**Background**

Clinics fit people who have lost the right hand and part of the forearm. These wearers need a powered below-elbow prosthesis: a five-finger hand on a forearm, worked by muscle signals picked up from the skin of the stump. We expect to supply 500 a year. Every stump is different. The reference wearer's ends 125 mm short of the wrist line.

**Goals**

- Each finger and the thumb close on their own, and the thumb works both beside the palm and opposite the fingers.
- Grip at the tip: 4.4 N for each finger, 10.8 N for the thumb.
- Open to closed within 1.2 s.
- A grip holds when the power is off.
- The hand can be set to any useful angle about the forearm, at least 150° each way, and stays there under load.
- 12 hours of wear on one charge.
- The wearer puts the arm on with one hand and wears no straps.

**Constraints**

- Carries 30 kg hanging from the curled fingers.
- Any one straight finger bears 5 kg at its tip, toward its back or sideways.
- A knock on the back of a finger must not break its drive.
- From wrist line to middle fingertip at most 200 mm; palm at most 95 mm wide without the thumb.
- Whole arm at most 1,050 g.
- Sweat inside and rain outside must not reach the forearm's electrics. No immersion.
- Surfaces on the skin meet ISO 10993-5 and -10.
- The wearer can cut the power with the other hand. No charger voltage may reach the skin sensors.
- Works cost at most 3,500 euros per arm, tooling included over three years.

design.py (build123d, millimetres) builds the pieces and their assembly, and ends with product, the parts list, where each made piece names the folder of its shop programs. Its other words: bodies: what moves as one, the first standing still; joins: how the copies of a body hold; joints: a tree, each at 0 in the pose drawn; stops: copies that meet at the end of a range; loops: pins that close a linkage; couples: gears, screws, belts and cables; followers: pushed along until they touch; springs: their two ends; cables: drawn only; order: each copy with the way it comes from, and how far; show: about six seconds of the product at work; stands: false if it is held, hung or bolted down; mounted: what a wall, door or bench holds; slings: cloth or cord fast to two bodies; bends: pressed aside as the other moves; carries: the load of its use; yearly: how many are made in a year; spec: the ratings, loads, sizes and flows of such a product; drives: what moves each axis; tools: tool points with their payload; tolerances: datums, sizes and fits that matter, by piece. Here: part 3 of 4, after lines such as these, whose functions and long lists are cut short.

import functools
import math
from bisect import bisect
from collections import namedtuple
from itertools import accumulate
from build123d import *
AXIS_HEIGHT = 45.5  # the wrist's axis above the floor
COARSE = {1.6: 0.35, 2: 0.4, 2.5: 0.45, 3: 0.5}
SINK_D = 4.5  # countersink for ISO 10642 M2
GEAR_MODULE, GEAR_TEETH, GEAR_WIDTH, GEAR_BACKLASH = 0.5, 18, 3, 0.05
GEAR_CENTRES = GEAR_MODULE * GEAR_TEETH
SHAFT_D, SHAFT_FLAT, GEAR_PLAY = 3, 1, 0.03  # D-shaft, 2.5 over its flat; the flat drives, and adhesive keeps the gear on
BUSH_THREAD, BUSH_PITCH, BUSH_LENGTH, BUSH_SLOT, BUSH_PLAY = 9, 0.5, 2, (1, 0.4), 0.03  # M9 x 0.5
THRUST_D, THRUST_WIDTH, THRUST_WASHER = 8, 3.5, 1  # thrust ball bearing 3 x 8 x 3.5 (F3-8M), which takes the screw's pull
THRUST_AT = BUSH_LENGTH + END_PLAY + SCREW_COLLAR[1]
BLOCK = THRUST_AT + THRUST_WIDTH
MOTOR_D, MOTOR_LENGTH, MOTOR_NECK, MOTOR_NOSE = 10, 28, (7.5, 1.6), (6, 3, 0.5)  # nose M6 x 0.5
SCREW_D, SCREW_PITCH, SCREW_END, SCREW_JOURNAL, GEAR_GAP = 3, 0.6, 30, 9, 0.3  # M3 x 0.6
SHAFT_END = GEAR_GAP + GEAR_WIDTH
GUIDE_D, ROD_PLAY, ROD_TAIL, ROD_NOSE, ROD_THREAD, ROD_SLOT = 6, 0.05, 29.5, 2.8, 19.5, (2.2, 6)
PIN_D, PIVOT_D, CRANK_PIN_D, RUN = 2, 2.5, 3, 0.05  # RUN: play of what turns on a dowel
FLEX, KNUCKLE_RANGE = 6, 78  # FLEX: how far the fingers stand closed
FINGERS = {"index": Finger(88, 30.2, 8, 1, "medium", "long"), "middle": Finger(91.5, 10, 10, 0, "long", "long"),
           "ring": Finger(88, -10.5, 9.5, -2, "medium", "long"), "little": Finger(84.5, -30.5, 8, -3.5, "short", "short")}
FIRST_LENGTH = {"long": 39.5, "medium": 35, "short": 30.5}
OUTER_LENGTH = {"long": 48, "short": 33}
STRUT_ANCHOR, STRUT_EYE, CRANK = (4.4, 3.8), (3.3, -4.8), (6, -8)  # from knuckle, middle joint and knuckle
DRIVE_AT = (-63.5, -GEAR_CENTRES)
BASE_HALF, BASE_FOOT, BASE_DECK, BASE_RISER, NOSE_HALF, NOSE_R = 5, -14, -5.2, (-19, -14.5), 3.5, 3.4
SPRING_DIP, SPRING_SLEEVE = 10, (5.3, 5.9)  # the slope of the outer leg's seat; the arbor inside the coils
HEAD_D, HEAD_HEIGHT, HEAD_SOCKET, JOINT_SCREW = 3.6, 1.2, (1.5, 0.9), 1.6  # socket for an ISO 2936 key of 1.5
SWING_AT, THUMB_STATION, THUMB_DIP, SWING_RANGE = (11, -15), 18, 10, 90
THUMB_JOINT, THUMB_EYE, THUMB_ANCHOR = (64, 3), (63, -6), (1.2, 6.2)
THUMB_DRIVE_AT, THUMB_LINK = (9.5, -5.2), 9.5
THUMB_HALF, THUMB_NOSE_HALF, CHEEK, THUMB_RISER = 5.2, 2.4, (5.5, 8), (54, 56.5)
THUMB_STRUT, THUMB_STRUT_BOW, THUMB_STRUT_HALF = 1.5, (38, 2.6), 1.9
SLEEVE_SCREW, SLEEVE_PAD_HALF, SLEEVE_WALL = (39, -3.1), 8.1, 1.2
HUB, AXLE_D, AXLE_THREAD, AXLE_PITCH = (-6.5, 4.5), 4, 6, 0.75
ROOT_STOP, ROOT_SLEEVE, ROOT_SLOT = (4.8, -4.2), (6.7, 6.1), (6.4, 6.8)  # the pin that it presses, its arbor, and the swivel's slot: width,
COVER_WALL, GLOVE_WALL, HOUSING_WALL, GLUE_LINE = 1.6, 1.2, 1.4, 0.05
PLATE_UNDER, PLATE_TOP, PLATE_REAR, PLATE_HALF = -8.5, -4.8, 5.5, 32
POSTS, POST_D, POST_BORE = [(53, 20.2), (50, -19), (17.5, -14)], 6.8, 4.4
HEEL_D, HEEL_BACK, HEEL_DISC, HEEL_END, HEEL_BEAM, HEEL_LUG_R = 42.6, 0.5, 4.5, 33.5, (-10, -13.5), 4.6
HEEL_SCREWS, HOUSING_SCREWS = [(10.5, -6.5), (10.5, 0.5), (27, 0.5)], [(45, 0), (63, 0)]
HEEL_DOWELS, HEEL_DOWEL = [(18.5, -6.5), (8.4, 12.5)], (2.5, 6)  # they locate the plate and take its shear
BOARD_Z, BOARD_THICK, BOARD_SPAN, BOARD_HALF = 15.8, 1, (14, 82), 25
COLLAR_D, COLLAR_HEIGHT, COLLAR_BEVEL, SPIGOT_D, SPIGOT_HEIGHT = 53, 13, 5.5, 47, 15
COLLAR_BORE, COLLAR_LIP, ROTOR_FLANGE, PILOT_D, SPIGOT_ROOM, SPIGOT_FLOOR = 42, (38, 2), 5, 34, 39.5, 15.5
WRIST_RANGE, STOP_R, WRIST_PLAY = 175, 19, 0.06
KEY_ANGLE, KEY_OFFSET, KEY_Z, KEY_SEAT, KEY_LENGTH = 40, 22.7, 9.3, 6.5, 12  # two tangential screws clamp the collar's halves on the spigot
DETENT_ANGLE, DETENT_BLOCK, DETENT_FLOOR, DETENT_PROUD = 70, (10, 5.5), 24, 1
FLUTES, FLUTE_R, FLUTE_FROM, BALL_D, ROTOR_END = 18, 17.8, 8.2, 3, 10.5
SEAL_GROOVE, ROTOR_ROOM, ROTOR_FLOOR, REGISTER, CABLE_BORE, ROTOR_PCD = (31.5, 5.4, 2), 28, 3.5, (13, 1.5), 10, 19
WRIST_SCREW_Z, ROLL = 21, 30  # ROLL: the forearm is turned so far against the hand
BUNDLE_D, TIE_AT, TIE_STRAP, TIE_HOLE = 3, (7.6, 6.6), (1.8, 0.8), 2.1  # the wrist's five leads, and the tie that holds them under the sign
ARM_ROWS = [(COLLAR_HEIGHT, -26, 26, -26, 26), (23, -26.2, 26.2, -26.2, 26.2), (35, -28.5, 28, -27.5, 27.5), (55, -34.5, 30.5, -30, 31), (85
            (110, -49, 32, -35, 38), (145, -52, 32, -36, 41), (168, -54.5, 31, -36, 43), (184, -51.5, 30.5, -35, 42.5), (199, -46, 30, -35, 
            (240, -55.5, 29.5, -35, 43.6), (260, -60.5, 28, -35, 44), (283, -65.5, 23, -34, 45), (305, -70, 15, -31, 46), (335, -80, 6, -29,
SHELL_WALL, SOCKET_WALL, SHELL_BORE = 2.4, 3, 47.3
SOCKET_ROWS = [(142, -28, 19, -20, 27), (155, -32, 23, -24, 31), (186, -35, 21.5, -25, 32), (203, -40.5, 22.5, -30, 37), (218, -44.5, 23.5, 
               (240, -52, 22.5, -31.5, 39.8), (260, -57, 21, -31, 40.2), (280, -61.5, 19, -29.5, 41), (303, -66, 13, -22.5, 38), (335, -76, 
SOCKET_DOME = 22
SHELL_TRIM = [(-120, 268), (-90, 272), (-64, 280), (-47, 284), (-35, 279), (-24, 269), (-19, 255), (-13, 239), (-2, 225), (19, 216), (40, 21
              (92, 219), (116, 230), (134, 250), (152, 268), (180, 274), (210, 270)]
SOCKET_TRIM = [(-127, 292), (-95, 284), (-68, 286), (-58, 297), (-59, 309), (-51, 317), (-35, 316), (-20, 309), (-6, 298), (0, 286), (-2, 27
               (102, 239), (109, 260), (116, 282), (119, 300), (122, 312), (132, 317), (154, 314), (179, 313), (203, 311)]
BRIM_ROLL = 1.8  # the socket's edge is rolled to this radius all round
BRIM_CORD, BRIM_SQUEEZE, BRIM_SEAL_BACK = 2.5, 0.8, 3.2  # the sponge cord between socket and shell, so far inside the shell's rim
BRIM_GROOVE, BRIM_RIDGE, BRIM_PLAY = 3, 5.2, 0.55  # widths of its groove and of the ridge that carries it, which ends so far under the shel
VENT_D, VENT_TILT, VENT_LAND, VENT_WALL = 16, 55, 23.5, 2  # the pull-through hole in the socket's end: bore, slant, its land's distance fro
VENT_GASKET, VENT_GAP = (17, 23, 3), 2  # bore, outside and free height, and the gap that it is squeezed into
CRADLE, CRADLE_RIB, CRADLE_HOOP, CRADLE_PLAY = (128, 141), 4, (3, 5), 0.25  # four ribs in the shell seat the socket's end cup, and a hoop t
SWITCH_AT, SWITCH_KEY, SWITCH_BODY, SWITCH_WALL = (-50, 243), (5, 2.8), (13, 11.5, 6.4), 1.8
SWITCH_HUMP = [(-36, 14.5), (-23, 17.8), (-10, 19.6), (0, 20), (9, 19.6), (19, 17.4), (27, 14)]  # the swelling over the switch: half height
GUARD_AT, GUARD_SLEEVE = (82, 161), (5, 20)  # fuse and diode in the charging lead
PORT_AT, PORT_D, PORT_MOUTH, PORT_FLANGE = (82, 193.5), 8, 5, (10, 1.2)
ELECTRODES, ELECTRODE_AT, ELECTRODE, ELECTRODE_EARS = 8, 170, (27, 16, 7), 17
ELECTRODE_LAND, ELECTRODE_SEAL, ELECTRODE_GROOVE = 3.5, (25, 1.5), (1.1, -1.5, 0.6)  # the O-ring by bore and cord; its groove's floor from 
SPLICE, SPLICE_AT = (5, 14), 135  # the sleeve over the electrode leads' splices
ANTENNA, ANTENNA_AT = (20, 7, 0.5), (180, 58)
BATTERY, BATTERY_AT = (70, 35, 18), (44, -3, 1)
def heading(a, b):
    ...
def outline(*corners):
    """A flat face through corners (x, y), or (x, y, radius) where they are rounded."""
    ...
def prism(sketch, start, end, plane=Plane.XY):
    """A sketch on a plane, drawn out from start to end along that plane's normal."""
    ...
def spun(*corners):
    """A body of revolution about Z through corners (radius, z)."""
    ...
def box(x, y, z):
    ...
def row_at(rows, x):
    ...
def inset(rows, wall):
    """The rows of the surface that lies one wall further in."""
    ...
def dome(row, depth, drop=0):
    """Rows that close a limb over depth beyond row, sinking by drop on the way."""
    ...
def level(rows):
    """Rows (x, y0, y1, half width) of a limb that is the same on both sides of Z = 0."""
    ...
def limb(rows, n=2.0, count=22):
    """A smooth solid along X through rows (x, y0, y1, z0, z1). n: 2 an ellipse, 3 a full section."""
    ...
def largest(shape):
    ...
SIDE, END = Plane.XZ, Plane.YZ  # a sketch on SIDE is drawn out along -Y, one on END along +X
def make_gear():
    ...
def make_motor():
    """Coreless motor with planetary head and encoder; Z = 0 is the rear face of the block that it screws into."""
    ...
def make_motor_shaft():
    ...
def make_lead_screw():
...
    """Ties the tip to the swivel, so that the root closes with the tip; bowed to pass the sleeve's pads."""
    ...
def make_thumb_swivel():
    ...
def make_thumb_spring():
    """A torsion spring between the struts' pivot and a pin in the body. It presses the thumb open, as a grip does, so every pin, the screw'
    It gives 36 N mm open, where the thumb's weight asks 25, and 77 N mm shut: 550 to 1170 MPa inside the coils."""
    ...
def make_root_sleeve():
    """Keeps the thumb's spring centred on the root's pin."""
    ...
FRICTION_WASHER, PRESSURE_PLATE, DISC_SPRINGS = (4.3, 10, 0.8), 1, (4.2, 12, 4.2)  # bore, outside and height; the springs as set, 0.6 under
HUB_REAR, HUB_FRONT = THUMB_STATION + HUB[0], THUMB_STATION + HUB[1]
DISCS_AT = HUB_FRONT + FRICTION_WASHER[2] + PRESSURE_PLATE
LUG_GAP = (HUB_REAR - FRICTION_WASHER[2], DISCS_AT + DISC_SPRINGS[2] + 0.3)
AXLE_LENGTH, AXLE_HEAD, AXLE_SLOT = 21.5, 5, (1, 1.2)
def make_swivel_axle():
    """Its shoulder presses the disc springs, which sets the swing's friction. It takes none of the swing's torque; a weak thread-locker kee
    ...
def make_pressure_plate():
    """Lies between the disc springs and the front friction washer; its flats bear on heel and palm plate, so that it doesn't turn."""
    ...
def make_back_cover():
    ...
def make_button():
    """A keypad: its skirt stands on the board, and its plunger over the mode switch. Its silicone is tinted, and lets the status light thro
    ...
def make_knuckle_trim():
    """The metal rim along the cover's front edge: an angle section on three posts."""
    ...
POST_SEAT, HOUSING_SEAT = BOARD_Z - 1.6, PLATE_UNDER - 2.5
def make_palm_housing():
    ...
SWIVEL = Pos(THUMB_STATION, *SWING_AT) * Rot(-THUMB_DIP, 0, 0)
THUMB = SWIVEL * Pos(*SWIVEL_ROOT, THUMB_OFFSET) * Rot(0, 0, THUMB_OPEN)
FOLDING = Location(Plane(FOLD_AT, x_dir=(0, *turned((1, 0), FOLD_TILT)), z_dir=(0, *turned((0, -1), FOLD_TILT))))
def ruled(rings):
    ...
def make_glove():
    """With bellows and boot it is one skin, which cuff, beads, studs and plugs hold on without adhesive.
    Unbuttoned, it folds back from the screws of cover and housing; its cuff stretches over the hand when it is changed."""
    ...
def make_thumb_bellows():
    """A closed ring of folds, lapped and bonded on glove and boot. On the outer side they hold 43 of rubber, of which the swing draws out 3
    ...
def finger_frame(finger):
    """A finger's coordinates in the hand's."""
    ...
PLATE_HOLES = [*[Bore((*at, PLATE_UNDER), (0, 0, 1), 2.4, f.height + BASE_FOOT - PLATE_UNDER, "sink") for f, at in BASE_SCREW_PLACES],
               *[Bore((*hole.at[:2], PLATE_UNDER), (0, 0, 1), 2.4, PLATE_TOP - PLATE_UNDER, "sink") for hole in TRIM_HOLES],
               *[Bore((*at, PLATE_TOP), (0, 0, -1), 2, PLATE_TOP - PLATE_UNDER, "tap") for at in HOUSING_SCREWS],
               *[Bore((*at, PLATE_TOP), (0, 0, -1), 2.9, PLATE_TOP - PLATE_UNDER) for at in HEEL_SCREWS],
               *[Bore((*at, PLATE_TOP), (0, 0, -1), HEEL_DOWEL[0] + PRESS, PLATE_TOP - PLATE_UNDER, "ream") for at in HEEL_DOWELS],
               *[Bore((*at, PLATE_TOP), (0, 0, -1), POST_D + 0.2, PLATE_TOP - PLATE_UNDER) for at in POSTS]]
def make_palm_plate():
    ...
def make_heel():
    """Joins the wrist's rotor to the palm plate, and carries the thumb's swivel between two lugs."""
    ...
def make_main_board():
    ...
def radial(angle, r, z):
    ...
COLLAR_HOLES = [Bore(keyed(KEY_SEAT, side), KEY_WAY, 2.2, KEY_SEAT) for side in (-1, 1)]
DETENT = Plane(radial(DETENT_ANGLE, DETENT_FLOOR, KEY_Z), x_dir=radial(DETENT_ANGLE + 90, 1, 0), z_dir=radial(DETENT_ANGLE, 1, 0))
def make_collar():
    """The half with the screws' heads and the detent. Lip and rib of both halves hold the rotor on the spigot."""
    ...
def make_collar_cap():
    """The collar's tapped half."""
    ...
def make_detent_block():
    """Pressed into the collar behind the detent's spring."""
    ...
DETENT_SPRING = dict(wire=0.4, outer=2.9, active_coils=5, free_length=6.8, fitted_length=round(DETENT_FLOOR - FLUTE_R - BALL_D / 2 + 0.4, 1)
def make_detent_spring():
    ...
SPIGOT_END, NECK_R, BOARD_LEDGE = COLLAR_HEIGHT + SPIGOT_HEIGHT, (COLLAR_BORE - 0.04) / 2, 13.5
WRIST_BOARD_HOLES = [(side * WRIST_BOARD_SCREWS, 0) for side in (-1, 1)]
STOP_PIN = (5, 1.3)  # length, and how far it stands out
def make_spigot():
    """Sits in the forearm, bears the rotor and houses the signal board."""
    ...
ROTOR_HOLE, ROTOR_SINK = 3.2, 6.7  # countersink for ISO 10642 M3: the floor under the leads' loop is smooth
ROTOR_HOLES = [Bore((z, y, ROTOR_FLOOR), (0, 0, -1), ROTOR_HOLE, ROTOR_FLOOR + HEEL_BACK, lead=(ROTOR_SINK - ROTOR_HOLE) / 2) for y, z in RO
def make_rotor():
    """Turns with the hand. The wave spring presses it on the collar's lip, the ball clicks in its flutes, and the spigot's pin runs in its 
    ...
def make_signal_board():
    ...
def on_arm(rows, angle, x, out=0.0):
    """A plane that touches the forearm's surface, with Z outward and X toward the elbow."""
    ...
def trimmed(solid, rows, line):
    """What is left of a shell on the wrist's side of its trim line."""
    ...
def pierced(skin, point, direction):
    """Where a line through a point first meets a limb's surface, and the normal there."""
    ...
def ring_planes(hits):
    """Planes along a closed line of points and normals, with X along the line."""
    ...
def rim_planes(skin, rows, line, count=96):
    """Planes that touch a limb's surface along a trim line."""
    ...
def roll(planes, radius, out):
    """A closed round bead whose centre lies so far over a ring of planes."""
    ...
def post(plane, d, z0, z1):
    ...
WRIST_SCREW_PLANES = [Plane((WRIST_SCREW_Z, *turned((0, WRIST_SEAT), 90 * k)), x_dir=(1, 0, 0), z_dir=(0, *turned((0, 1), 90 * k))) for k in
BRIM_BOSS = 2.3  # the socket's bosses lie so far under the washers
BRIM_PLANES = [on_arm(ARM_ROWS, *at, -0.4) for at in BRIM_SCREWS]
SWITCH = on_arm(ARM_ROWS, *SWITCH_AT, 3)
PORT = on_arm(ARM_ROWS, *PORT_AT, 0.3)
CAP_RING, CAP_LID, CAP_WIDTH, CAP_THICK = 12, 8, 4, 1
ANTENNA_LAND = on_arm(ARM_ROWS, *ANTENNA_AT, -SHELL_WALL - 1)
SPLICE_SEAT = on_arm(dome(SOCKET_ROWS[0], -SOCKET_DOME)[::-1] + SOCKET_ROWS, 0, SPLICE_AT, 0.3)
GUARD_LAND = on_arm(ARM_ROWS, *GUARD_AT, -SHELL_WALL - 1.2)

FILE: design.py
VENT = Plane((SOCKET_ROWS[0][0], sum(SOCKET_ROWS[0][1:3]) / 2, sum(SOCKET_ROWS[0][3:]) / 2), x_dir=(0, 1, 0),
             z_dir=(-math.cos(math.radians(VENT_TILT)), 0, -math.sin(math.radians(VENT_TILT)))).offset(VENT_LAND)
BATTERY_WALL, PAD_THICK = 1.6, 6
BATTERY_ROOM = [(c - s / 2 - 0.4, c + s / 2 + 0.4) for c, s in zip(BATTERY_AT[1:], BATTERY[1:])]


@functools.cache
def socket_skin(wall=0.0):
    rows = inset(SOCKET_ROWS, wall)
    rows[-1] = (rows[-1][0] + 3 * wall, *rows[-1][1:])
    return limb(dome(rows[0], wall - SOCKET_DOME)[::-1] + rows, 2, 40)


def shell_cradle():
    (x0, x1), (_, y0, y1, z0, z1) = CRADLE, SOCKET_ROWS[0]
    _, a0, a1, b0, b1 = row_at(inset(ARM_ROWS, SHELL_WALL + CRADLE_HOOP[1]), x0)
    with BuildPart() as cradle:
        with BuildSketch(END.offset(x0)):
            with Locations(((y0 + y1) / 2, (z0 + z1) / 2)):
                for turn in (45, -45):
                    Rectangle(140, CRADLE_RIB, rotation=turn)
        extrude(amount=x1 - x0)
        with BuildSketch(END.offset(x0)):
            Circle(75)
            with Locations(((a0 + a1) / 2, (b0 + b1) / 2)):
                Ellipse((a1 - a0) / 2, (b1 - b0) / 2, mode=Mode.SUBTRACT)
        extrude(amount=CRADLE_HOOP[0])
        add(socket_skin(-CRADLE_PLAY), mode=Mode.SUBTRACT)
    return cradle.part


@functools.cache
def shell_room():
    rows = inset(ARM_ROWS, SHELL_WALL)
    return limb([row_at(rows, SPIGOT_END + 1)] + rows[2:-1] + [(345, *rows[-1][1:])], 2, 34)


@functools.cache
def seal_planes():
    """Planes on the shell's inside along the brim's seal, with X along the seal and Z outward."""
    rim = rim_planes(shell_room(), ARM_ROWS, SHELL_TRIM)
    return ring_planes([pierced(shell_room(), plane.from_local_coords((0, -BRIM_SEAL_BACK)), plane.z_dir) for plane in rim])


def seal_band(*rings):
    """A closed band between rings of points."""
    return Solid(Shell(ruled([*rings, rings[0]]))).fix()


def seal_ring(across, out):
    return [plane.from_local_coords((0, across, out)) for plane in seal_planes()]


def seal_ridge():
    """Rises from the middle of the socket's wall, and evens out the gap under the shell's rim."""
    feet = [[pierced(socket_skin(), point, plane.z_dir)[0] - plane.z_dir * SOCKET_WALL / 2 for point, plane in zip(seal_ring(side * (BRIM_RIDGE / 2 + 1), -SOCKET_WALL), seal_planes())] for side in (1, -1)]
    return seal_band(*[seal_ring(side * BRIM_RIDGE / 2, -BRIM_PLAY) for side in (-1, 1)], *feet)


def make_brim_seal():
    """Laid in the socket's groove, with its ends bonded. It keeps sweat and rain out of the bay for battery and boards."""
    return roll(seal_planes(), BRIM_CORD / 2, (BRIM_SQUEEZE - BRIM_CORD) / 2)


def make_vent_gasket():
    """Seals the socket's pull-through hole to the shell's tube, so that air and sweat leave outside the bay."""
    return make_ring(*VENT_GASKET)


def vent_tube():
    flange, tube = VENT_GASKET[1] / 2, VENT_D / 2 + VENT_WALL
    return VENT.offset(VENT_GAP) * spun((0, 0), (flange, 0), (flange, 1.5), (tube, 3), (tube, 40), (0, 40))


def make_forearm_shell():
    (y0, y1), (z0, z1) = BATTERY_ROOM
    with BuildPart() as shell:
        add(limb(ARM_ROWS, 2, 36))
        add(SWITCH.offset(-max(half for _, half in SWITCH_HUMP)) * FLIP * limb(level([(x, -1.2 * half, 1.2 * half, half) for x, half in SWITCH_HUMP]), 2.1, 14))
        with BuildPart(mode=Mode.SUBTRACT):
            add(shell_room())
            for x in (BATTERY_AT[0] - BATTERY_WALL, BATTERY_AT[0] + 50):  # two bulkheads hold the battery
                add(box((x, x + BATTERY_WALL + 8), (-70, 70), (z0 - BATTERY_WALL, z1 + BATTERY_WALL)), mode=Mode.SUBTRACT)
            add(box((BATTERY_AT[0], BATTERY_AT[0] + BATTERY[0]), (y0, y1), (z0, z1)))
            add(shell_cradle(), mode=Mode.SUBTRACT)
            add(vent_tube(), mode=Mode.SUBTRACT)
        add(post(VENT, VENT_D, 0, 50), mode=Mode.SUBTRACT)
        add(GUARD_LAND * box(*[(-s / 2 - 1, s / 2 + 1) for s in GUARD_SLEEVE[::-1]], (0, 2)))
        add([ANTENNA_LAND * box(*[(-s / 2 - 1, s / 2 + 1) for s in ANTENNA[:2]], (0, 2)), post(PORT, CAP_RING, -1.6, 0)])
        add(Solid.make_cylinder(SHELL_BORE / 2, SPIGOT_HEIGHT + 3, END.offset(COLLAR_HEIGHT - 1)), mode=Mode.SUBTRACT)
        for plane in WRIST_SCREW_PLANES + BRIM_PLANES:
            add([post(plane, 3.4, -5, 1), post(plane, 7.4, 0, 3)], mode=Mode.SUBTRACT)
        add(SWITCH * box(*[(-s / 2 - 0.2, s / 2 + 0.2) for s in SWITCH_BODY[:2]], (-12, -SWITCH_WALL)), mode=Mode.SUBTRACT)
        add(SWITCH * Solid.extrude(Face(Wire.make_ellipse(SWITCH_KEY[0] + 0.2, SWITCH_KEY[1] + 0.2, Plane.XY.offset(-3))), (0, 0, 5)), mode=Mode.SUBTRACT)
        add(PORT * spun((0, -6), (PORT_D / 2 + 0.1, -6), (PORT_D / 2 + 0.1, 0), (CAP_RING / 2 + 0.3, 0), (CAP_RING / 2 + 3.3, 3), (0, 3)), mode=Mode.SUBTRACT)
    return trimmed(largest(shell.part), ARM_ROWS, SHELL_TRIM)


ELECTRODE_PLANES = [on_arm(SOCKET_ROWS, (k + 0.5) * 360 / ELECTRODES, ELECTRODE_AT, 0.6) for k in range(ELECTRODES)]


def make_inner_socket():
    floor, *walls = ELECTRODE_GROOVE
    with BuildPart() as socket:
        add(socket_skin())
        for plane in ELECTRODE_PLANES:  # the lands run together into a belt, which doubles the webs between the windows
            add(plane * prism(electrode_outline(ELECTRODE_LAND), -4.5, 1.4))
            add([plane * Pos(x, 0, -2.6) * Solid.make_cylinder(3, 4.1) for x in (-ELECTRODE_EARS, ELECTRODE_EARS)])
        add([post(plane, 8, -9.5, -BRIM_BOSS) for plane in BRIM_PLANES])
        add(SPLICE_SEAT * box(*[(-s / 2, s / 2) for s in SPLICE[::-1]], (-SOCKET_WALL, 0)))
        add(post(VENT, VENT_GASKET[1], -7, 0))
        add(seal_ridge())
        add(socket_skin(SOCKET_WALL), mode=Mode.SUBTRACT)
        add(seal_band(*[seal_ring(side * BRIM_GROOVE / 2, out) for side, out in ((-1, 1), (1, 1), (1, BRIM_SQUEEZE - BRIM_CORD), (-1, BRIM_SQUEEZE - BRIM_CORD))]), mode=Mode.SUBTRACT)
        add(VENT * spun((0, 1), (VENT_D / 2, 1), (VENT_D / 2, -4, 3), (VENT_D / 2 + 4, -9.5), (0, -9.5)), mode=Mode.SUBTRACT)  # air leaves here, and the donning sock is drawn through
        for plane in ELECTRODE_PLANES:
            add([plane * prism(electrode_outline(0.25), -8, 3), plane * prism(electrode_outline(floor), *walls)], mode=Mode.SUBTRACT)
            add([plane * Pos(x, 0, -1.8) * Solid.make_cylinder(1.5, 6) for x in (-ELECTRODE_EARS, ELECTRODE_EARS)], mode=Mode.SUBTRACT)
        add([post(plane, 4, -BRIM_BOSS - 4.2, 0) for plane in BRIM_PLANES], mode=Mode.SUBTRACT)  # blind, so that no sweat gets through
    with BuildPart() as rolled:
        add(trimmed(largest(socket.part), SOCKET_ROWS, SOCKET_TRIM))
        add(roll(rim_planes(socket_skin(), SOCKET_ROWS, SOCKET_TRIM), BRIM_ROLL, -SOCKET_WALL / 2))
    return rolled.part


def electrode_outline(grow=0.0):
    with BuildSketch() as sketch:
        RectangleRounded(ELECTRODE[0] + 2 * grow, ELECTRODE[1] + 2 * grow, 4 + grow)
    return sketch.sketch


def make_electrode():
    """Three contacts face the skin; two ears take its screws."""
    with BuildPart() as electrode:
        add(prism(electrode_outline(), 2.5 - ELECTRODE[2], 2.5))
        with BuildSketch(Plane.XY.offset(1.5)):
            SlotCenterToCenter(2 * ELECTRODE_EARS, 5.6)
            with Locations((-ELECTRODE_EARS, 0), (ELECTRODE_EARS, 0)):
                Circle(1.2, mode=Mode.SUBTRACT)
        extrude(amount=1)
        with BuildSketch(Plane.XY.offset(2.5 - ELECTRODE[2])):
            with GridLocations(8, 0, 3, 1):
                RectangleRounded(5, 10, 1.5)
        extrude(amount=-0.5)
    return electrode.part

def make_electrode_seal():
    """An O-ring as it lies round an electrode; it keeps the stump's sweat from the electrics."""
    path = electrode_outline(ELECTRODE_GROOVE[0] / 2).wire()
    with BuildPart() as seal:
        with BuildSketch(Plane(path @ 0, z_dir=path % 0)):
            Circle(ELECTRODE_SEAL[1] / 2)
        sweep(path=path)
    return seal.part


def make_shrunk_sleeve(width, length):
    with BuildPart() as sleeve:
        with BuildSketch(END):
            RectangleRounded(width, width, 1.2, align=(Align.CENTER, Align.MIN))
        extrude(amount=length / 2, both=True)
    return sleeve.part


def make_antenna():
    with BuildPart() as antenna:
        Box(*ANTENNA, align=(Align.CENTER, Align.CENTER, Align.MAX))
    return antenna.part


def make_battery():
    with BuildPart() as battery:
        Box(*BATTERY, align=(Align.MIN, Align.CENTER, Align.CENTER))
        fillet(battery.edges().filter_by(Axis.X), 3)
    return battery.part


BATTERY_PAD = (24, 16)


def make_battery_pad():
    with BuildPart() as pad:
        with BuildSketch():
            RectangleRounded(*BATTERY_PAD, 3)
        extrude(amount=PAD_THICK + 2)
    return pad.part


def make_power_switch():
    with BuildPart() as switch:
        with Locations((0, 0, -SWITCH_WALL - GLUE_LINE)):
            Box(*SWITCH_BODY, align=(Align.CENTER, Align.CENTER, Align.MAX))
        with BuildSketch(Plane.XY.offset(-SWITCH_WALL - GLUE_LINE)):
            Ellipse(*SWITCH_KEY)
        extrude(amount=SWITCH_WALL + 0.25)
    return switch.part


PORT_TOP = CAP_THICK + PORT_FLANGE[1]


def make_charging_socket():
    with BuildPart() as socket:
        add(spun((0, -4.5), (PORT_D / 2, -4.5), (PORT_D / 2, CAP_THICK), (PORT_FLANGE[0] / 2, CAP_THICK), (PORT_FLANGE[0] / 2, PORT_TOP), (PORT_MOUTH / 2, PORT_TOP), (PORT_MOUTH / 2, -3), (0, -3)))
    return socket.part


CAP_STRAP = [(5.6, 0.6), (7.2, 1.8), (9.2, 4.4), (9, 7.4), (6.2, 8.2), (3.8, 5.8), (1.2, 2.8)]


def make_charging_cap():
    """A plug on a tether. Its ring is held under the socket's flange, so the strap leaves the mouth clear. Z is across the strap."""
    middle = Edge.make_spline([Vector(*p) for p in CAP_STRAP])
    sides = [[middle @ (k / 24) + Vector(0, 0, side * CAP_THICK / 2).cross(middle % (k / 24)) for k in range(25)] for side in (-1, 1)]
    with BuildPart() as cap:
        with BuildSketch():
            with BuildLine():
                for side in sides:
                    Spline(*side)
                for k in (0, -1):
                    Line(sides[0][k], sides[1][k])
            make_face()
        extrude(amount=CAP_WIDTH / 2, both=True)
        mouth = Plane((0, 0, 0), x_dir=(1, 0, 0), z_dir=(0, 1, 0))
        add(mouth * make_ring(PORT_D, CAP_RING, CAP_THICK))
        plug, top = PORT_MOUTH / 2 + 0.05, PORT_TOP + 1.2
        add(mouth * spun((0, -0.5), (plug - 0.5, -0.5), (plug, 0.2), (plug, PORT_TOP), (CAP_LID / 2, PORT_TOP), (CAP_LID / 2, top), (0, top)))
        add(box((-CAP_LID + 0.5, 0), (top - CAP_THICK, top), (-CAP_WIDTH / 2, CAP_WIDTH / 2)))  # the tab that lifts it
    return cap.part


# ======================================================================== standard parts
def make_pan_screw(d, length, head, height, point=0.0):
    """ISO 7045, or a thread-forming screw if it has a point."""
    with BuildPart() as screw:
        add(spun((0, -length), (0.2 if point else 0.38 * d, -length), (d / 2, (point or 0.12 * d) - length), (d / 2, 0), (head / 2, 0), (head / 2, 0.45 * height), (0.42 * head, 0.8 * height), (0.29 * head, height), (0, height)))
        with Locations((0, 0, height)):
            for turn in (0, 90):
                Box(0.55 * head, 0.13 * head, height, rotation=(0, 0, turn), mode=Mode.SUBTRACT)
    return screw.part


def make_socket_screw(d, length, head, sunk=False):
    """ISO 4762, or ISO 10642 if it is sunk."""
    top = 0 if sunk else d
    crown = [(d / 2, (d - head) / 2), (head / 2, 0)] if sunk else [(d / 2, 0), (head / 2, 0), (head / 2, 0.9 * d), (head / 2 - 0.1 * d, d)]
    with BuildPart() as screw:
        add(spun((0, -length), (0.38 * d, -length), (d / 2, 0.12 * d - length), *crown, (0, top)))
        with BuildSketch(Plane.XY.offset(top)):
            RegularPolygon((0.33 if sunk else 0.39) * d, 6, major_radius=False)
        extrude(amount=-0.48 * d, mode=Mode.SUBTRACT)
    return screw.part


def make_dowel(d, length):
    with BuildPart() as dowel:
        Cylinder(d / 2, length, align=(Align.CENTER, Align.CENTER, Align.MIN))
        chamfer(dowel.edges().filter_by(GeomType.CIRCLE), 0.1 * d)
    return dowel.part


def make_ring(bore, outside, height):
    with BuildPart() as ring:
        with BuildSketch():
            Circle(outside / 2)
            Circle(bore / 2, mode=Mode.SUBTRACT)
        extrude(amount=height)
    return ring.part


def make_cable_bush():
    """It squeezes the wrist's leads, and flares toward the hand, where they turn up to the board."""
    grip, r, bore = HEEL_DISC + ROTOR_FLOOR, CABLE_BORE / 2, BUNDLE_D / 2 - 0.1
    with BuildPart() as bush:
        add(spun((bore, -grip - 1, 1.5), (r, -grip - 1), (r + 0.35, -grip), (r, -grip), (r, 0), (r + 1, 0), (r + 1, 0.8), (r - 0.6, 0.8), (bore, -grip / 2, 2)))
    return bush.part


def make_lead_tie():
    """Passes through the signal board and round the wrist's leads, so that their loop doesn't work the plug's crimps."""
    width, thick = TIE_STRAP
    with BuildPart() as tie:
        with BuildSketch(END):
            for grow, mode in ((thick, Mode.ADD), (0, Mode.SUBTRACT)):
                half, top, bottom = BUNDLE_D / 2 + grow, BOARD_THICK + grow, -BUNDLE_D - grow
                add(outline((-half, top), (-half, bottom, half - 0.1), (half, bottom, half - 0.1), (half, top)), mode=mode)
        extrude(amount=width / 2, both=True)
        with Locations((0, 0, BOARD_THICK)):
            Box(3.2, 3.2, 2.6, align=(Align.CENTER, Align.MIN, Align.MIN))
    return tie.part


def make_insert(d, length):
    with BuildPart() as insert:
        add(spun((d / 2, 0), (d / 2 + 0.5, 0), (d / 2 + 0.5, -length), (d / 2, -length)))
    return insert.part


def make_thrust_race():
    """The thrust bearing's balls and cage on its housing washer."""
    with BuildPart() as race:
        add(spun((1.6, THRUST_WIDTH), (THRUST_D / 2, THRUST_WIDTH), (THRUST_D / 2, THRUST_WIDTH - THRUST_WASHER), (3.4, THRUST_WIDTH - THRUST_WASHER), (3.4, THRUST_WASHER + 0.02),
                 (2.1, THRUST_WASHER + 0.02), (2.1, THRUST_WIDTH - THRUST_WASHER), (1.6, THRUST_WIDTH - THRUST_WASHER)))
    return race.part


def make_ball():
    with BuildPart() as ball:
        Sphere(BALL_D / 2)
    return ball.part


WRIST_SHIM = 0.3  # one on each side keeps the wave spring's crests off the aluminium
WRIST_SPRING = (28, 33.5, COLLAR_HEIGHT - ROTOR_END - 2 * WRIST_SHIM)
SEAL = (31, 1.5)  # O-ring, bore and cord; it keeps the grease in, and the hand claims no ingress rating


def make_seal():
    with BuildPart() as seal:
        Torus(sum(SEAL) / 2, SEAL[1] / 2)
    return seal.part


# ======================================================================== where everything stands
HAND = Pos(0, 0, AXIS_HEIGHT) * Rot(0, 0, -90)
WRIST = Location(Plane((0, 0, AXIS_HEIGHT), x_dir=(0, 0, 1), z_dir=(0, 1, 0)))
ARM = Location(Plane((0, 0, AXIS_HEIGHT), x_dir=(0, 1, 0), z_dir=(math.sin(math.radians(ROLL)), 0, math.cos(math.radians(ROLL)))))
ALONG, FLIP = Location(Plane((0, 0, 0), x_dir=(0, 1, 0), z_dir=(1, 0, 0))), Rot(180, 0, 0)
Digit = namedtuple("Digit", "base screw motor rod link first outer strut joint eye crank")


def flat(at, angle=0.0):
    return Pos(*at, 0) * Rot(0, 0, angle)


def finger_places(finger):
    base = HAND * finger_frame(finger)
    joint, bend, eye, crank, rod = finger_pose(finger.first, FLEX)
    screw = base * flat(DRIVE_AT) * ALONG
    return Digit(base, screw, screw * flat((GEAR_CENTRES, 0), 180 / GEAR_TEETH), base * flat(rod) * ALONG, base * flat(rod, heading(rod, crank)), base * flat((0, 0), -FLEX),
                 base * flat(joint, -FLEX - bend), base * flat(STRUT_ANCHOR, heading(STRUT_ANCHOR, eye)), base * flat(joint, -FLEX), base * flat(eye), base * flat(crank))


def thumb_places():
    base = HAND * THUMB
    rod = (THUMB_EYE[0] - math.sqrt(THUMB_LINK ** 2 - (THUMB_EYE[1] - THUMB_DRIVE_AT[1]) ** 2), THUMB_DRIVE_AT[1])
    screw = base * flat(THUMB_DRIVE_AT) * ALONG
    return Digit(base, screw, screw * flat((GEAR_CENTRES, 0), 180 / GEAR_TEETH), base * flat(rod) * ALONG, base * flat(rod, heading(rod, THUMB_EYE)), base, base,
                 base * flat(THUMB_ANCHOR), base * flat(THUMB_JOINT), base * flat(THUMB_EYE), base * flat(THUMB_EYE))


FOUR = [finger_places(f) for f in FINGERS.values()]
INDEX, MIDDLE, RING, LITTLE = FOUR
POLLEX = thumb_places()
FIVE = FOUR + [POLLEX]
THUMB_PIVOTS = [POLLEX.joint, POLLEX.eye, POLLEX.strut]
STRUT_Z = THUMB_HALF + 0.1 + THUMB_STRUT / 2
GEAR_SEAT = Pos(0, 0, -SHAFT_END)
AXLE_PLACE = HAND * Pos(0, *SWING_AT) * ALONG
CAP = Location(Plane(PORT.origin, x_dir=PORT.x_dir, z_dir=-PORT.y_dir))
BATTERY_END = BATTERY_AT[0] + BATTERY[0]


def entering(hole, back=0.0):
    """A screw's place in a hole."""
    return Location(Plane(hole.at, z_dir=Vector(hole.along) * -1).offset(back))


def pivot_head(place, kind):
    return place * Pos(0, 0, -PIVOT_GRIP[kind] / 2) * FLIP


def pivot_screw(place, kind):
    return place * Pos(0, 0, PIVOT_GRIP[kind] / 2 + 0.1)


if __name__ == "__main__":
    gear, motor, shaft, lead_screw, rod, base = make_gear(), make_motor(), make_motor_shaft(), make_lead_screw(), make_push_rod(), make_finger_base()
    screw_bush, spring_sleeve, rod_stop = make_screw_bush(), make_spring_sleeve(), make_dowel(PIN_D, 2 * BASE_HALF)
    thrust_washer, thrust_race = make_ring(SHAFT_D, THRUST_D - 0.2, THRUST_WASHER), make_thrust_race()
    first_medium, outer_long, pad_long, strut_medium = make_first_section("medium"), make_outer_section("long"), make_finger_pad("long"), make_strut("medium")
    link, spring, thumb_strut, electrode = make_drive_link(), make_return_spring(), make_thumb_strut(), make_electrode()
    pivots = {kind: make_pivot(grip) for kind, grip in PIVOT_GRIP.items()}
    knuckle_pin, crank_pin, anchor_pin, rod_pin = make_dowel(PIVOT_D, 14), make_dowel(CRANK_PIN_D, 12), make_dowel(PIN_D, 6), make_dowel(PIN_D, 5)
    joint_screw, sleeve_screw, board_screw = make_pan_screw(JOINT_SCREW, 3, 3.2, 1.3), make_pan_screw(JOINT_SCREW, 4, 3.2, 1.3), make_pan_screw(2, 3, 4, 1.6)
    arm_screw, washer, insert, electrode_insert = make_pan_screw(3, 6, 5.6, 2.4), make_ring(3.2, 7, 0.5), make_insert(3, 4), make_insert(2, 3)
    cover_screw, electrode_screw = make_pan_screw(2.2, 6.5, 4.2, 1.8, 1.7), make_pan_screw(2, 4, 4, 1.6)
    base_screw, trim_screw, housing_screw = (make_socket_screw(2, length, SINK_D, True) for length in (10, 8, 5))
    heel_dowel, electrode_seal, friction_washer, wrist_shim = make_dowel(*HEEL_DOWEL), make_electrode_seal(), make_ring(*FRICTION_WASHER), make_ring(*WRIST_SPRING[:2], WRIST_SHIM)
    heel_screw, rotor_screw, collar_screw = make_socket_screw(2.5, 8, 4.5), make_socket_screw(3, 8, ROTOR_SINK, True), make_socket_screw(2, KEY_LENGTH, 3.8)
    assembly = Compound(children=[
        ARM * make_forearm_shell(),  # Forearm shell-1
        ARM * make_inner_socket(),  # Inner socket-1
        *[ARM * Location(plane) * electrode for plane in ELECTRODE_PLANES],  # Electrode
        *[ARM * Location(plane) * Pos(x, 0, 2.5) * electrode_screw for plane in ELECTRODE_PLANES for x in (-ELECTRODE_EARS, ELECTRODE_EARS)],  # Electrode screw
        *[ARM * Location(plane) * Pos(x, 0, 1.5) * electrode_insert for plane in ELECTRODE_PLANES for x in (-ELECTRODE_EARS, ELECTRODE_EARS)],  # Electrode insert
        *[ARM * Location(plane.offset(sum(ELECTRODE_GROOVE[1:]) / 2)) * electrode_seal for plane in ELECTRODE_PLANES],  # Electrode seal
        ARM * Location(SPLICE_SEAT) * make_shrunk_sleeve(*SPLICE),  # Splice sleeve-1
        ARM * make_brim_seal(),  # Brim seal-1
        ARM * Location(VENT) * make_vent_gasket(),  # Vent gasket-1
        ARM * Location(GUARD_LAND) * FLIP * make_shrunk_sleeve(*GUARD_SLEEVE),  # Charge guard-1
        ARM * Location(ANTENNA_LAND) * make_antenna(),  # Antenna-1
        ARM * Pos(*BATTERY_AT) * make_battery(),  # Battery-1
        ARM * Pos(BATTERY_END, *BATTERY_AT[1:]) * ALONG * make_battery_pad(),  # Battery pad-1
        ARM * Location(SWITCH) * make_power_switch(),  # Power switch-1
        ARM * Location(PORT) * make_charging_socket(),  # Charging socket-1
        ARM * CAP * make_charging_cap(),  # Charging cap-1
        *[ARM * Location(plane) * washer for plane in WRIST_SCREW_PLANES + BRIM_PLANES],  # Washer
        *[ARM * Location(plane.offset(0.5)) * arm_screw for plane in WRIST_SCREW_PLANES + BRIM_PLANES],  # Shell screw
        *[ARM * Location(plane.offset(-BRIM_BOSS)) * insert for plane in BRIM_PLANES],  # Brim insert
        WRIST * make_spigot(),  # Wrist spigot-1
        WRIST * make_collar(),  # Wrist collar-1
        WRIST * make_collar_cap(),  # Collar cap-1
        WRIST * make_rotor(),  # Wrist rotor-1
        *[WRIST * entering(hole) * collar_screw for hole in COLLAR_HOLES],  # Collar screw
        WRIST * Pos(0, 0, SEAL_GROOVE[1] + SEAL_GROOVE[2] / 2) * make_seal(),  # Wrist seal-1
        WRIST * Pos(0, 0, ROTOR_END + WRIST_SHIM) * make_ring(*WRIST_SPRING),  # Wrist spring-1
        *[WRIST * Pos(0, 0, z) * wrist_shim for z in (ROTOR_END, COLLAR_HEIGHT - WRIST_SHIM)],  # Wrist shim
        WRIST * Pos(-STOP_R, 0, ROTOR_FLANGE - STOP_PIN[1]) * make_dowel(PIN_D, STOP_PIN[0]),  # Stop pin-1
        WRIST * Location(DETENT) * make_detent_block(),  # Detent block-1
        WRIST * Location(DETENT.offset(-DETENT_SPRING["fitted_length"])) * make_detent_spring(),  # Detent spring-1
        WRIST * Pos(radial(DETENT_ANGLE, FLUTE_R, KEY_Z)) * make_ball(),  # Detent ball-1
        WRIST * Pos(0, 0, SPIGOT_FLOOR) * make_signal_board(),  # Signal board-1
        WRIST * Pos(*TIE_AT, SPIGOT_FLOOR) * make_lead_tie(),  # Lead tie-1
        *[WRIST * Pos(*at, SPIGOT_FLOOR + BOARD_THICK) * board_screw for at in WRIST_BOARD_HOLES],  # Board screw
        *[WRIST * entering(hole) * rotor_screw for hole in ROTOR_HOLES],  # Rotor screw
        HAND * make_heel(),  # Heel-1
        HAND * Pos(HEEL_DISC, 0, 0) * ALONG * make_cable_bush(),  # Cable bush-1
        HAND * make_palm_plate(),  # Palm plate-1
        *[HAND * Pos(*at, PLATE_TOP) * heel_screw for at in HEEL_SCREWS],  # Heel screw
        *[HAND * Pos(*at, PLATE_UNDER - HEEL_DOWEL[1] / 2) * heel_dowel for at in HEEL_DOWELS],  # Heel dowel
        *[HAND * entering(hole) * base_screw for hole in PLATE_HOLES[:8]],  # Base screw
        *[HAND * entering(hole) * trim_screw for hole in PLATE_HOLES[8:10]],  # Trim screw
        HAND * make_knuckle_trim(),  # Knuckle trim-1
        HAND * make_palm_housing(),  # Palm housing-1
        *[HAND * Pos(*at, HOUSING_SEAT) * FLIP * housing_screw for at in HOUSING_SCREWS],  # Housing screw
        HAND * Pos(0, 0, BOARD_Z) * make_main_board(),  # Main board-1
        HAND * make_button(),  # Button-1
        HAND * make_back_cover(),  # Back cover-1
        *[HAND * Pos(*at, POST_SEAT) * FLIP * cover_screw for at in POSTS],  # Cover screw
        HAND * make_glove(),  # Glove-1
        HAND * FOLDING * make_thumb_bellows(),  # Thumb bellows-1
        *[d.base * base for d in FOUR],  # Finger base
        *[d.motor * motor for d in FOUR],  # Finger motor
        *[d.motor * shaft for d in FOUR],  # Finger motor shaft
        POLLEX.motor * motor,  # Thumb motor-1
        POLLEX.motor * shaft,  # Thumb motor shaft-1
        *[place * GEAR_SEAT * gear for d in FIVE for place in (d.motor, d.screw)],  # Gear
        *[d.screw * lead_screw for d in FIVE],  # Lead screw
        *[d.screw * Pos(0, 0, THRUST_AT) * thrust_washer for d in FIVE],  # Thrust washer
        *[d.screw * Pos(0, 0, THRUST_AT) * thrust_race for d in FIVE],  # Thrust race
        *[d.screw * screw_bush for d in FIVE],  # Screw bush
        *[d.rod * rod for d in FIVE],  # Push rod
        *[d.base * Pos(*ROD_STOP, -BASE_HALF) * rod_stop for d in FOUR],  # Rod stop
        *[d.link * Pos(0, 0, -2.5) * rod_pin for d in FIVE],  # Rod pin
        *[d.link * link for d in FOUR],  # Drive link
        *[d.first * first_medium for d in (INDEX, RING)],  # Medium first section
        MIDDLE.first * make_first_section("long"),  # Long first section-1
        LITTLE.first * make_first_section("short"),  # Short first section-1
        *[d.outer * outer_long for d in (INDEX, MIDDLE, RING)],  # Long outer section
        LITTLE.outer * make_outer_section("short"),  # Short outer section-1
        *[d.outer * pad_long for d in (INDEX, MIDDLE, RING)],  # Long finger pad
        LITTLE.outer * make_finger_pad("short"),  # Short finger pad-1
        *[d.strut * strut_medium for d in (INDEX, RING)],  # Medium strut
        MIDDLE.strut * make_strut("long"),  # Long strut-1
        LITTLE.strut * make_strut("short"),  # Short strut-1
        *[d.joint * spring for d in FOUR],  # Return spring
        *[d.joint * Pos(0, 0, -SPRING_SLEEVE[1] / 2) * spring_sleeve for d in FOUR],  # Spring sleeve
        *[d.base * Pos(0, 0, -7) * knuckle_pin for d in FOUR],  # Knuckle pin
        *[d.crank * Pos(0, 0, -6) * crank_pin for d in FOUR],  # Crank pin
        *[d.strut * Pos(0, 0, -3) * anchor_pin for d in FOUR],  # Anchor pin
        *[pivot_head(d.joint, "joint") * pivots["joint"] for d in FOUR],  # Joint pivot
        *[pivot_head(d.eye, "strut") * pivots["strut"] for d in FOUR],  # Strut pivot
        *[pivot_head(place, "thumb") * pivots["thumb"] for place in THUMB_PIVOTS],  # Thumb pivot
        *[pivot_screw(place, kind) * joint_screw for kind, places in (("joint", [d.joint for d in FOUR]), ("strut", [d.eye for d in FOUR]), ("thumb", THUMB_PIVOTS)) for place in places],  # Pivot screw
        HAND * SWIVEL * make_thumb_swivel(),  # Thumb swivel-1
        AXLE_PLACE * Pos(0, 0, DISCS_AT + DISC_SPRINGS[2]) * make_swivel_axle(),  # Swivel axle-1
        *[AXLE_PLACE * Pos(0, 0, x) * friction_washer for x in (LUG_GAP[0], HUB_FRONT)],  # Friction washer
        AXLE_PLACE * Pos(0, 0, DISCS_AT - PRESSURE_PLATE) * make_pressure_plate(),  # Pressure plate-1
        AXLE_PLACE * Pos(0, 0, DISCS_AT) * make_ring(*DISC_SPRINGS),  # Disc springs-1
        POLLEX.base * make_thumb_spring(),  # Thumb spring-1
        POLLEX.base * Pos(0, 0, -ROOT_SLEEVE[1] / 2) * make_root_sleeve(),  # Root sleeve-1
        POLLEX.base * Pos(*ROOT_STOP, -CHEEK[1]) * make_dowel(PIN_D, 2 * CHEEK[1]),  # Leg pin-1
        POLLEX.base * make_thumb_body(),  # Thumb body-1
        POLLEX.base * Pos(0, 0, -CHEEK[1]) * make_dowel(PIVOT_D, 2 * CHEEK[1]),  # Thumb pin-1
        POLLEX.base * make_thumb_sleeve(),  # Thumb sleeve-1
        *[POLLEX.base * Pos(*SLEEVE_SCREW, 0) * turn * Pos(0, 0, SLEEVE_SEAT) * sleeve_screw for turn in (Pos(), FLIP)],  # Sleeve screw
        POLLEX.base * make_thumb_boot(),  # Thumb boot-1
        POLLEX.base * make_thumb_tip(),  # Thumb tip-1
        POLLEX.base * make_thumb_pad(),  # Thumb pad-1
        POLLEX.link * make_thumb_link(),  # Thumb link-1
        *[POLLEX.base * Pos(0, 0, z) * thumb_strut for z in (STRUT_Z, -STRUT_Z)],  # Thumb strut
    ])


# ======================================================================== product
def at(place, *point):
    return list((place * Pos(*point)).position)


def way(place, *direction):
    return list((place * Pos(*direction)).position - place.position)


def copies(name, count, first=1):
    return [f"{name}-{k}" for k in range(first, first + count)]


def made(name, material, finish, **more):
    return {name: {"folder": name.lower().replace(" ", "_"), "material": material, "finish": finish, **more}}


def threads(holes):
    return [{"male": False, "d": h.d, "pitch": h.pitch or COARSE[h.d], "from": list(h.at), "to": list(Vector(h.at) + Vector(h.along) * h.depth)} for h in holes if h.how == "tap"]


def male(d, pitch, start, end):
    return [{"male": True, "d": d, "pitch": pitch, "from": [0, 0, start], "to": [0, 0, end]}]


SATIN, GREY, SKIN = "satin nickel", "#77796a rubber", "#b5824f paint"
CAST = "aluminium A356"  # the foundry ages it to T6 before it is reamed
WROUGHT, STRONG, STRIP = "aluminium 6061-T6", "aluminium 7075-T6", "stainless spring steel 301"
STAINLESS, STAINLESS_HRC = "stainless steel 420", 34  # pivots, lead screws and axle are hardened, tempered to a yield of 850 MPa, and ground
THRUST_BEARING = "thrust ball bearing F3-8M 3 x 8 x 3.5, grooved races, static rating 930 N"
DOWELS = {"Heel dowel": HEEL_DOWEL, "Stop pin": (PIN_D, 5), "Rod pin": (PIN_D, 5), "Anchor pin": (PIN_D, 6), "Rod stop": (PIN_D, 2 * BASE_HALF),
          "Knuckle pin": (PIVOT_D, 14), "Thumb pin": (PIVOT_D, 16), "Leg pin": (PIN_D, 16), "Crank pin": (CRANK_PIN_D, 12)}
FINGER_MOTOR = "planetary gear motor 10 mm, 20:1, coreless 7.2 V 2 W, stall 1.2 A, with magnetic encoder"
THUMB_MOTOR = "planetary gear motor 10 mm, 48:1, coreless 7.2 V 2 W, stall 1.2 A, with magnetic encoder"
MOTOR_THREAD = male(MOTOR_NOSE[0], MOTOR_NOSE[2], BLOCK, BLOCK - MOTOR_NOSE[1])
PIECES = {
    **made("Forearm shell", "PA12", SKIN), **made("Inner socket", "PA12", "#b98a45 plastic"), **made("Charging cap", "silicone", "black rubber"), **made("Battery pad", "foam", "dark grey foam"),
    **made("Vent gasket", "foam", "dark grey foam"),
    **made("Wrist spigot", WROUGHT, "aluminium"), **made("Wrist collar", WROUGHT, SATIN), **made("Wrist rotor", WROUGHT, "dark grey aluminium"), **made("Detent block", WROUGHT, SATIN),
    **made("Collar cap", WROUGHT, SATIN), **made("Detent spring", "stainless steel 304", "stainless steel"), **made("Signal board", "FR4", "green"), **made("Main board", "FR4", "white"),
    **made("Heel", STRONG, "aluminium"), **made("Palm plate", STRONG, "aluminium"), **made("Knuckle trim", CAST, SATIN), **made("Palm housing", "PA6-GF30", "#b4b6b2 plastic"),
    **made("Button", "silicone", "#3f463c rubber"), **made("Back cover", "PC-ABS", "white plastic"), **made("Glove", "silicone", GREY), **made("Thumb bellows", "silicone", GREY),
    **made("Finger base", STRONG, "aluminium", threads=threads(BASE_HOLES)), **made("Gear", "brass C360", "brass"),
    **made("Lead screw", STAINLESS, "stainless steel", threads=male(SCREW_D, SCREW_PITCH, SCREW_JOURNAL + 1, SCREW_END)), **made("Push rod", "brass C360", "brass", threads=threads(ROD_HOLES)),
    **made("Screw bush", "phosphor bronze", "bronze", threads=male(BUSH_THREAD, BUSH_PITCH, 0, BUSH_LENGTH)), **made("Spring sleeve", "acetal (POM)", "black plastic"),
    **made("Drive link", STRIP, "stainless steel"), **made("Return spring", STRIP, "blackened steel", flexible=True),
    **{k: v for size in FIRST_LENGTH for k, v in {**made(f"{size.title()} first section", CAST, SATIN), **made(f"{size.title()} strut", STRIP, "stainless steel")}.items()},
    **{k: v for size in OUTER_LENGTH for k, v in {**made(f"{size.title()} outer section", CAST, SATIN), **made(f"{size.title()} finger pad", "silicone", GREY)}.items()},
    **{k: v for kind in PIVOT_GRIP for k, v in made(f"{kind.title()} pivot", STAINLESS, "stainless steel").items()},
    **made("Thumb swivel", STRONG, "aluminium"), **made("Swivel axle", STAINLESS, "stainless steel", threads=male(AXLE_THREAD, AXLE_PITCH, 0, AXLE_HEAD)),
    **made("Thumb body", STRONG, "aluminium", threads=threads(THUMB_BODY_HOLES)), **made("Thumb sleeve", CAST, SATIN), **made("Thumb boot", "silicone", GREY), **made("Thumb tip", CAST, SATIN),
    **made("Thumb pad", "silicone", GREY), **made("Thumb link", STRIP, "stainless steel"), **made("Thumb strut", STRIP, "stainless steel"),
    **made("Thumb spring", STRIP, "stainless steel", flexible=True), **made("Root sleeve", "acetal (POM)", "black plastic"), **made("Pressure plate", STRIP, "stainless steel"),
    "Finger motor": {"bought": FINGER_MOTOR, "finish": "steel", "grams": 8.4, "threads": MOTOR_THREAD}, "Finger motor shaft": {"bought": FINGER_MOTOR, "finish": "steel", "grams": 0.7},
    "Thumb motor": {"bought": THUMB_MOTOR, "finish": "steel", "grams": 9, "threads": MOTOR_THREAD}, "Thumb motor shaft": {"bought": THUMB_MOTOR, "finish": "steel", "grams": 0.7},
    "Electrode": {"bought": "potted myoelectric skin sensor with amplifier, 90 to 450 Hz, plug-in three-core lead", "finish": "dark grey plastic", "grams": 4.4},
    "Electrode seal": {"bought": f"silicone O-ring {ELECTRODE_SEAL[0]} x {ELECTRODE_SEAL[1]}", "finish": "black rubber", "material": "silicone", "grams": 0.17},
    "Splice sleeve": {"bought": "adhesive-lined heat-shrink sleeve, 5 x 14 as shrunk", "finish": "black rubber", "material": "rubber", "grams": 0.4},
    "Brim seal": {"bought": f"closed-cell silicone sponge cord {BRIM_CORD} x 305", "finish": "black rubber", "material": "foam", "grams": 0.5},
    "Charge guard": {"bought": "in-line fuse 2.5 A and Schottky diode 3 A, in a heat-shrink sleeve", "finish": "black rubber", "grams": 1.5},
    "Lead tie": {"bought": f"nylon cable tie {TIE_STRAP[0]} wide", "finish": "black plastic", "material": "PA6", "grams": 0.05, "flexible": True},
    "Antenna": {"bought": "self-adhesive foil antenna 2.4 GHz, 20 x 7, with 150 of coaxial lead and a U.FL plug", "finish": "black plastic", "grams": 0.6},
    "Battery": {"bought": "lithium polymer pack 7.4 V 2200 mAh 10 A, with protection board, fuse and thermistor", "finish": "blue plastic", "grams": 95},
    "Thrust washer": {"bought": THRUST_BEARING, "finish": "steel", "grams": 0.3}, "Thrust race": {"bought": THRUST_BEARING, "finish": "steel", "grams": 0.6},
    "Wrist spring": {"bought": "stainless wave spring washer 28 x 33.5, three nested turns of 0.45, 3 free, 450 N at 1.9 mm", "finish": "stainless steel", "grams": 2.8},
    "Wrist shim": {"bought": f"hardened stainless shim washer 28 x 33.5 x {WRIST_SHIM}", "finish": "stainless steel", "grams": 0.6},
    "Disc springs": {"bought": "disc spring washers 12 x 4.2 x 0.6, three nested pairs in series, 4.8 free, 810 N at 4.2 mm", "finish": "stainless steel", "grams": 2.8},
    "Friction washer": {"bought": "friction washer 4.3 x 10 x 0.8", "finish": "brown plastic", "material": "phenolic laminate", "grams": 0.07},
    **{name: {"bought": f"hardened stainless dowel pin ISO 8734 {d} m6 x {length}", "finish": "stainless steel", "grams": round(0.006 * d * d * length, 2)} for name, (d, length) in DOWELS.items()},
    "Cable bush": {"bought": "slit rubber grommet for a 10 mm hole and a 3 mm cable", "finish": "black rubber", "material": "rubber", "grams": 0.7},
    "Power switch": {"bought": "sealed latching power switch, two-pole changeover, 28 V 6 A", "finish": "black plastic", "grams": 2.5},
    "Charging socket": {"bought": "panel charging socket 8.4 V 2 A", "finish": "black plastic", "grams": 1},

    **{name: {"bought": kind} for name, kind in {
        "Electrode screw": "ISO7045 M2x4", "Electrode insert": "INSERT M2x3", "Cover screw": "TAPPING 2.2x6.5", "Washer": "ISO7089 M3", "Shell screw": "ISO7045 M3x6",
        "Brim insert": "INSERT M3x4", "Collar screw": f"ISO4762 M2x{KEY_LENGTH}", "Wrist seal": f"ORING {SEAL[0]}x{SEAL[1]}", "Detent ball": f"BALL {BALL_D}", "Board screw": "ISO7045 M2x3",
        "Rotor screw": "ISO10642 M3x8", "Heel screw": "ISO4762 M2.5x8", "Base screw": "ISO10642 M2x10", "Trim screw": "ISO10642 M2x8", "Housing screw": "ISO10642 M2x5",
        "Pivot screw": "ISO7045 M1.6x3", "Sleeve screw": "ISO7045 M1.6x4"}.items()}}

BODIES = {"forearm": ["Forearm shell-1"], "detent": ["Detent ball-1"],
          "hand": ["Wrist rotor-1", "Wrist seal-1", "Heel-1", "Cable bush-1", "Palm plate-1", "Knuckle trim-1", "Palm housing-1", "Main board-1", "Button-1", "Back cover-1", "Glove-1", "Thumb bellows-1", "Swivel axle-1",
                   *copies("Friction washer", 2), "Pressure plate-1", "Disc springs-1", *copies("Rotor screw", 4), *copies("Heel screw", 3), *copies("Base screw", 8), *copies("Housing screw", 2), *copies("Cover screw", 3), *copies("Finger base", 4),
                   *copies("Finger motor", 4), *copies("Screw bush", 4), *copies("Rod stop", 4), *copies("Thrust race", 4), *copies("Anchor pin", 4), *copies("Trim screw", 2), *copies("Heel dowel", 2)],
          "swivel": ["Thumb swivel-1", "Thumb pivot-3", "Pivot screw-11", "Thumb spring-1"],
          "thumb": ["Thumb body-1", "Thumb motor-1", "Screw bush-5", "Thrust race-5", "Thumb pin-1", "Root sleeve-1", "Leg pin-1", "Thumb sleeve-1", "Thumb boot-1", *copies("Sleeve screw", 2)],
          "thumb tip": ["Thumb tip-1", "Thumb pad-1", *copies("Thumb pivot", 2), *copies("Pivot screw", 2, 9)], "thumb struts": copies("Thumb strut", 2)}
# What is glued to silicone takes primer and silicone adhesive.
JOINS = [["Cable bush-1", "Wrist rotor-1", "snap"], ["Stop pin-1", "Wrist spigot-1", "press"], ["Detent block-1", "Wrist collar-1", "press"], ["Thumb pin-1", "Thumb body-1", "press"], ["Thumb pad-1", "Thumb tip-1", "glue"],
         ["Wrist collar-1", "Wrist spigot-1", "clamp"], *[[name, "Heel-1", "press"] for name in copies("Heel dowel", 2)],
         ["Glove-1", "Palm housing-1", "snap"], ["Glove-1", "Back cover-1", "snap"], ["Leg pin-1", "Thumb body-1", "press"],
         ["Power switch-1", "Forearm shell-1", "glue"], ["Charging socket-1", "Forearm shell-1", "glue"], ["Battery pad-1", "Battery-1", "glue"],
         ["Antenna-1", "Forearm shell-1", "glue"], ["Charge guard-1", "Forearm shell-1", "glue"], ["Vent gasket-1", "Inner socket-1", "glue"], ["Lead tie-1", "Signal board-1", "tie"], ["Splice sleeve-1", "Inner socket-1", "glue"],
         ["Thumb boot-1", "Thumb sleeve-1", "snap"], ["Thumb bellows-1", "Glove-1", "glue"], ["Thumb bellows-1", "Thumb boot-1", "glue"],
         *[[name, "Inner socket-1", "press"] for name in copies("Brim insert", 3) + copies("Electrode insert", 2 * ELECTRODES)]]  # melted in
# Wrist: wave spring 450 N x 0.1, greased, on radii of 15 and 20, detent 0.17 and seal 0.25 -> 2.0 N m, or 24 N at each edge of the palm. 5 kg on the little finger, 34 beside the axis, asks 1.67 N m.
# Swing: disc springs 810 N x 0.25 on two dry washers of 3.6 mean radius, at 13 MPa -> 1.45 N m, and 1.0 N m after 0.2 of wear. 1.1 kg on the open thumb's pad asks 0.98 N m.
JOINTS = [{"name": "wrist", "type": "hinge", "on": "forearm", "moves": "hand", "at": at(WRIST, 0, 0, KEY_Z), "axis": [0, 1, 0], "range": [-WRIST_RANGE, WRIST_RANGE], "holds_by": ["Wrist spring-1", "Wrist rotor-1"]},
          {"name": "detent", "type": "slide", "on": "forearm", "moves": "detent", "at": at(WRIST, *radial(DETENT_ANGLE, FLUTE_R, KEY_Z)), "axis": way(WRIST, *radial(DETENT_ANGLE, 1, 0)), "range": [0, 0.8]},
          {"name": "thumb swing", "type": "hinge", "on": "hand", "moves": "swivel", "at": at(HAND * SWIVEL, 0, 0, 0), "axis": way(HAND, -1, 0, 0), "range": [0, SWING_RANGE], "holds_by": ["Friction washer-2", "Thumb swivel-1"]}]
LOOPS, COUPLES, DRIVES, SPRINGS, TOOLS, MODULES = [], [], [], [], [], []


def hinge(name, on, moves, place, **more):
    JOINTS.append({"name": name, "type": "hinge", "on": on, "moves": moves, "at": at(place, 0, 0, 0), "axis": way(place, 0, 0, -1), **more})


def put(names, place, *direction, travel=30):
    return {"put": names if isinstance(names, list) else [names], "from": way(place, *direction), "travel": travel}


def linear_drive(name, k, digit, carrier, housing, motor, shaft, link):
    """Lists one digit's motor, gears, screw, rod and link, and gives the steps that build them in."""
    pinion, wheel, screw, rod = f"Gear-{2 * k - 1}", f"Gear-{2 * k}", f"Lead screw-{k}", f"Push rod-{k}"
    thrust = [f"Thrust washer-{k}", f"Thrust race-{k}"]
    BODIES.update({f"{name} motor": [shaft, pinion], f"{name} screw": [screw, wheel, thrust[0]], f"{name} rod": [rod, f"Rod pin-{k}"], f"{name} link": [link]})
    JOINS.extend([[pinion, shaft, "glue"], [wheel, screw, "glue"], [f"Screw bush-{k}", housing, "glue"], [f"Rod pin-{k}", rod, "press"]])
    hinge(f"{name} motor", carrier, f"{name} motor", digit.motor * Pos(0, 0, BLOCK))
    hinge(f"{name} screw", carrier, f"{name} screw", digit.screw * Pos(0, 0, BUSH_LENGTH / 2))
    JOINTS.append({"name": f"{name} rod", "type": "slide", "on": carrier, "moves": f"{name} rod", "at": at(digit.rod, 0, 0, -ROD_TAIL / 2), "axis": way(digit.rod, 0, 0, -1)})
    hinge(f"{name} link", f"{name} rod", f"{name} link", digit.link)
    COUPLES.extend([{"follows": f"{name} screw", "drive": f"{name} rod", "ratio": -360 / SCREW_PITCH, "between": [screw, rod]},
                    {"follows": f"{name} motor", "drive": f"{name} screw", "ratio": -1, "between": [pinion, wheel]}])
    base = digit.base
    return [{"put": [housing]}, put(thrust, base, -1, 0, 0), put(screw, base, -1, 0, 0, travel=45), put(f"Screw bush-{k}", base, -1, 0, 0), put(wheel, base, -1, 0, 0),
            {"put": [motor, shaft], "path": [way(base, BLOCK, 0, 0), way(base, SHAFT_END + 0.1, 1, 0), way(base, 0, 25, 0)]}, put(pinion, base, -1, 0, 0),
            {"group": f"{name} rod", "steps": [{"put": [rod]}, put(link, base, 1, 0, 0), put(f"Rod pin-{k}", base, 0, 0, 1)]}, put(f"@{name} rod", base, 1, 0, 0, travel=60)]


# Motors: 29,000 rpm free, 2.8 mN m at stall; rated at half of that for strokes of a second, as the screws hold a grip without current.
# Motors and pivot screws also take thread-locker; lead screws, bushes and pins are greased
# 50 N on a finger's back, once the link's slot is used up, puts 600 N into the screw's collar: 30 MPa on the bush, and 18 MPa in its thread.
seen = []
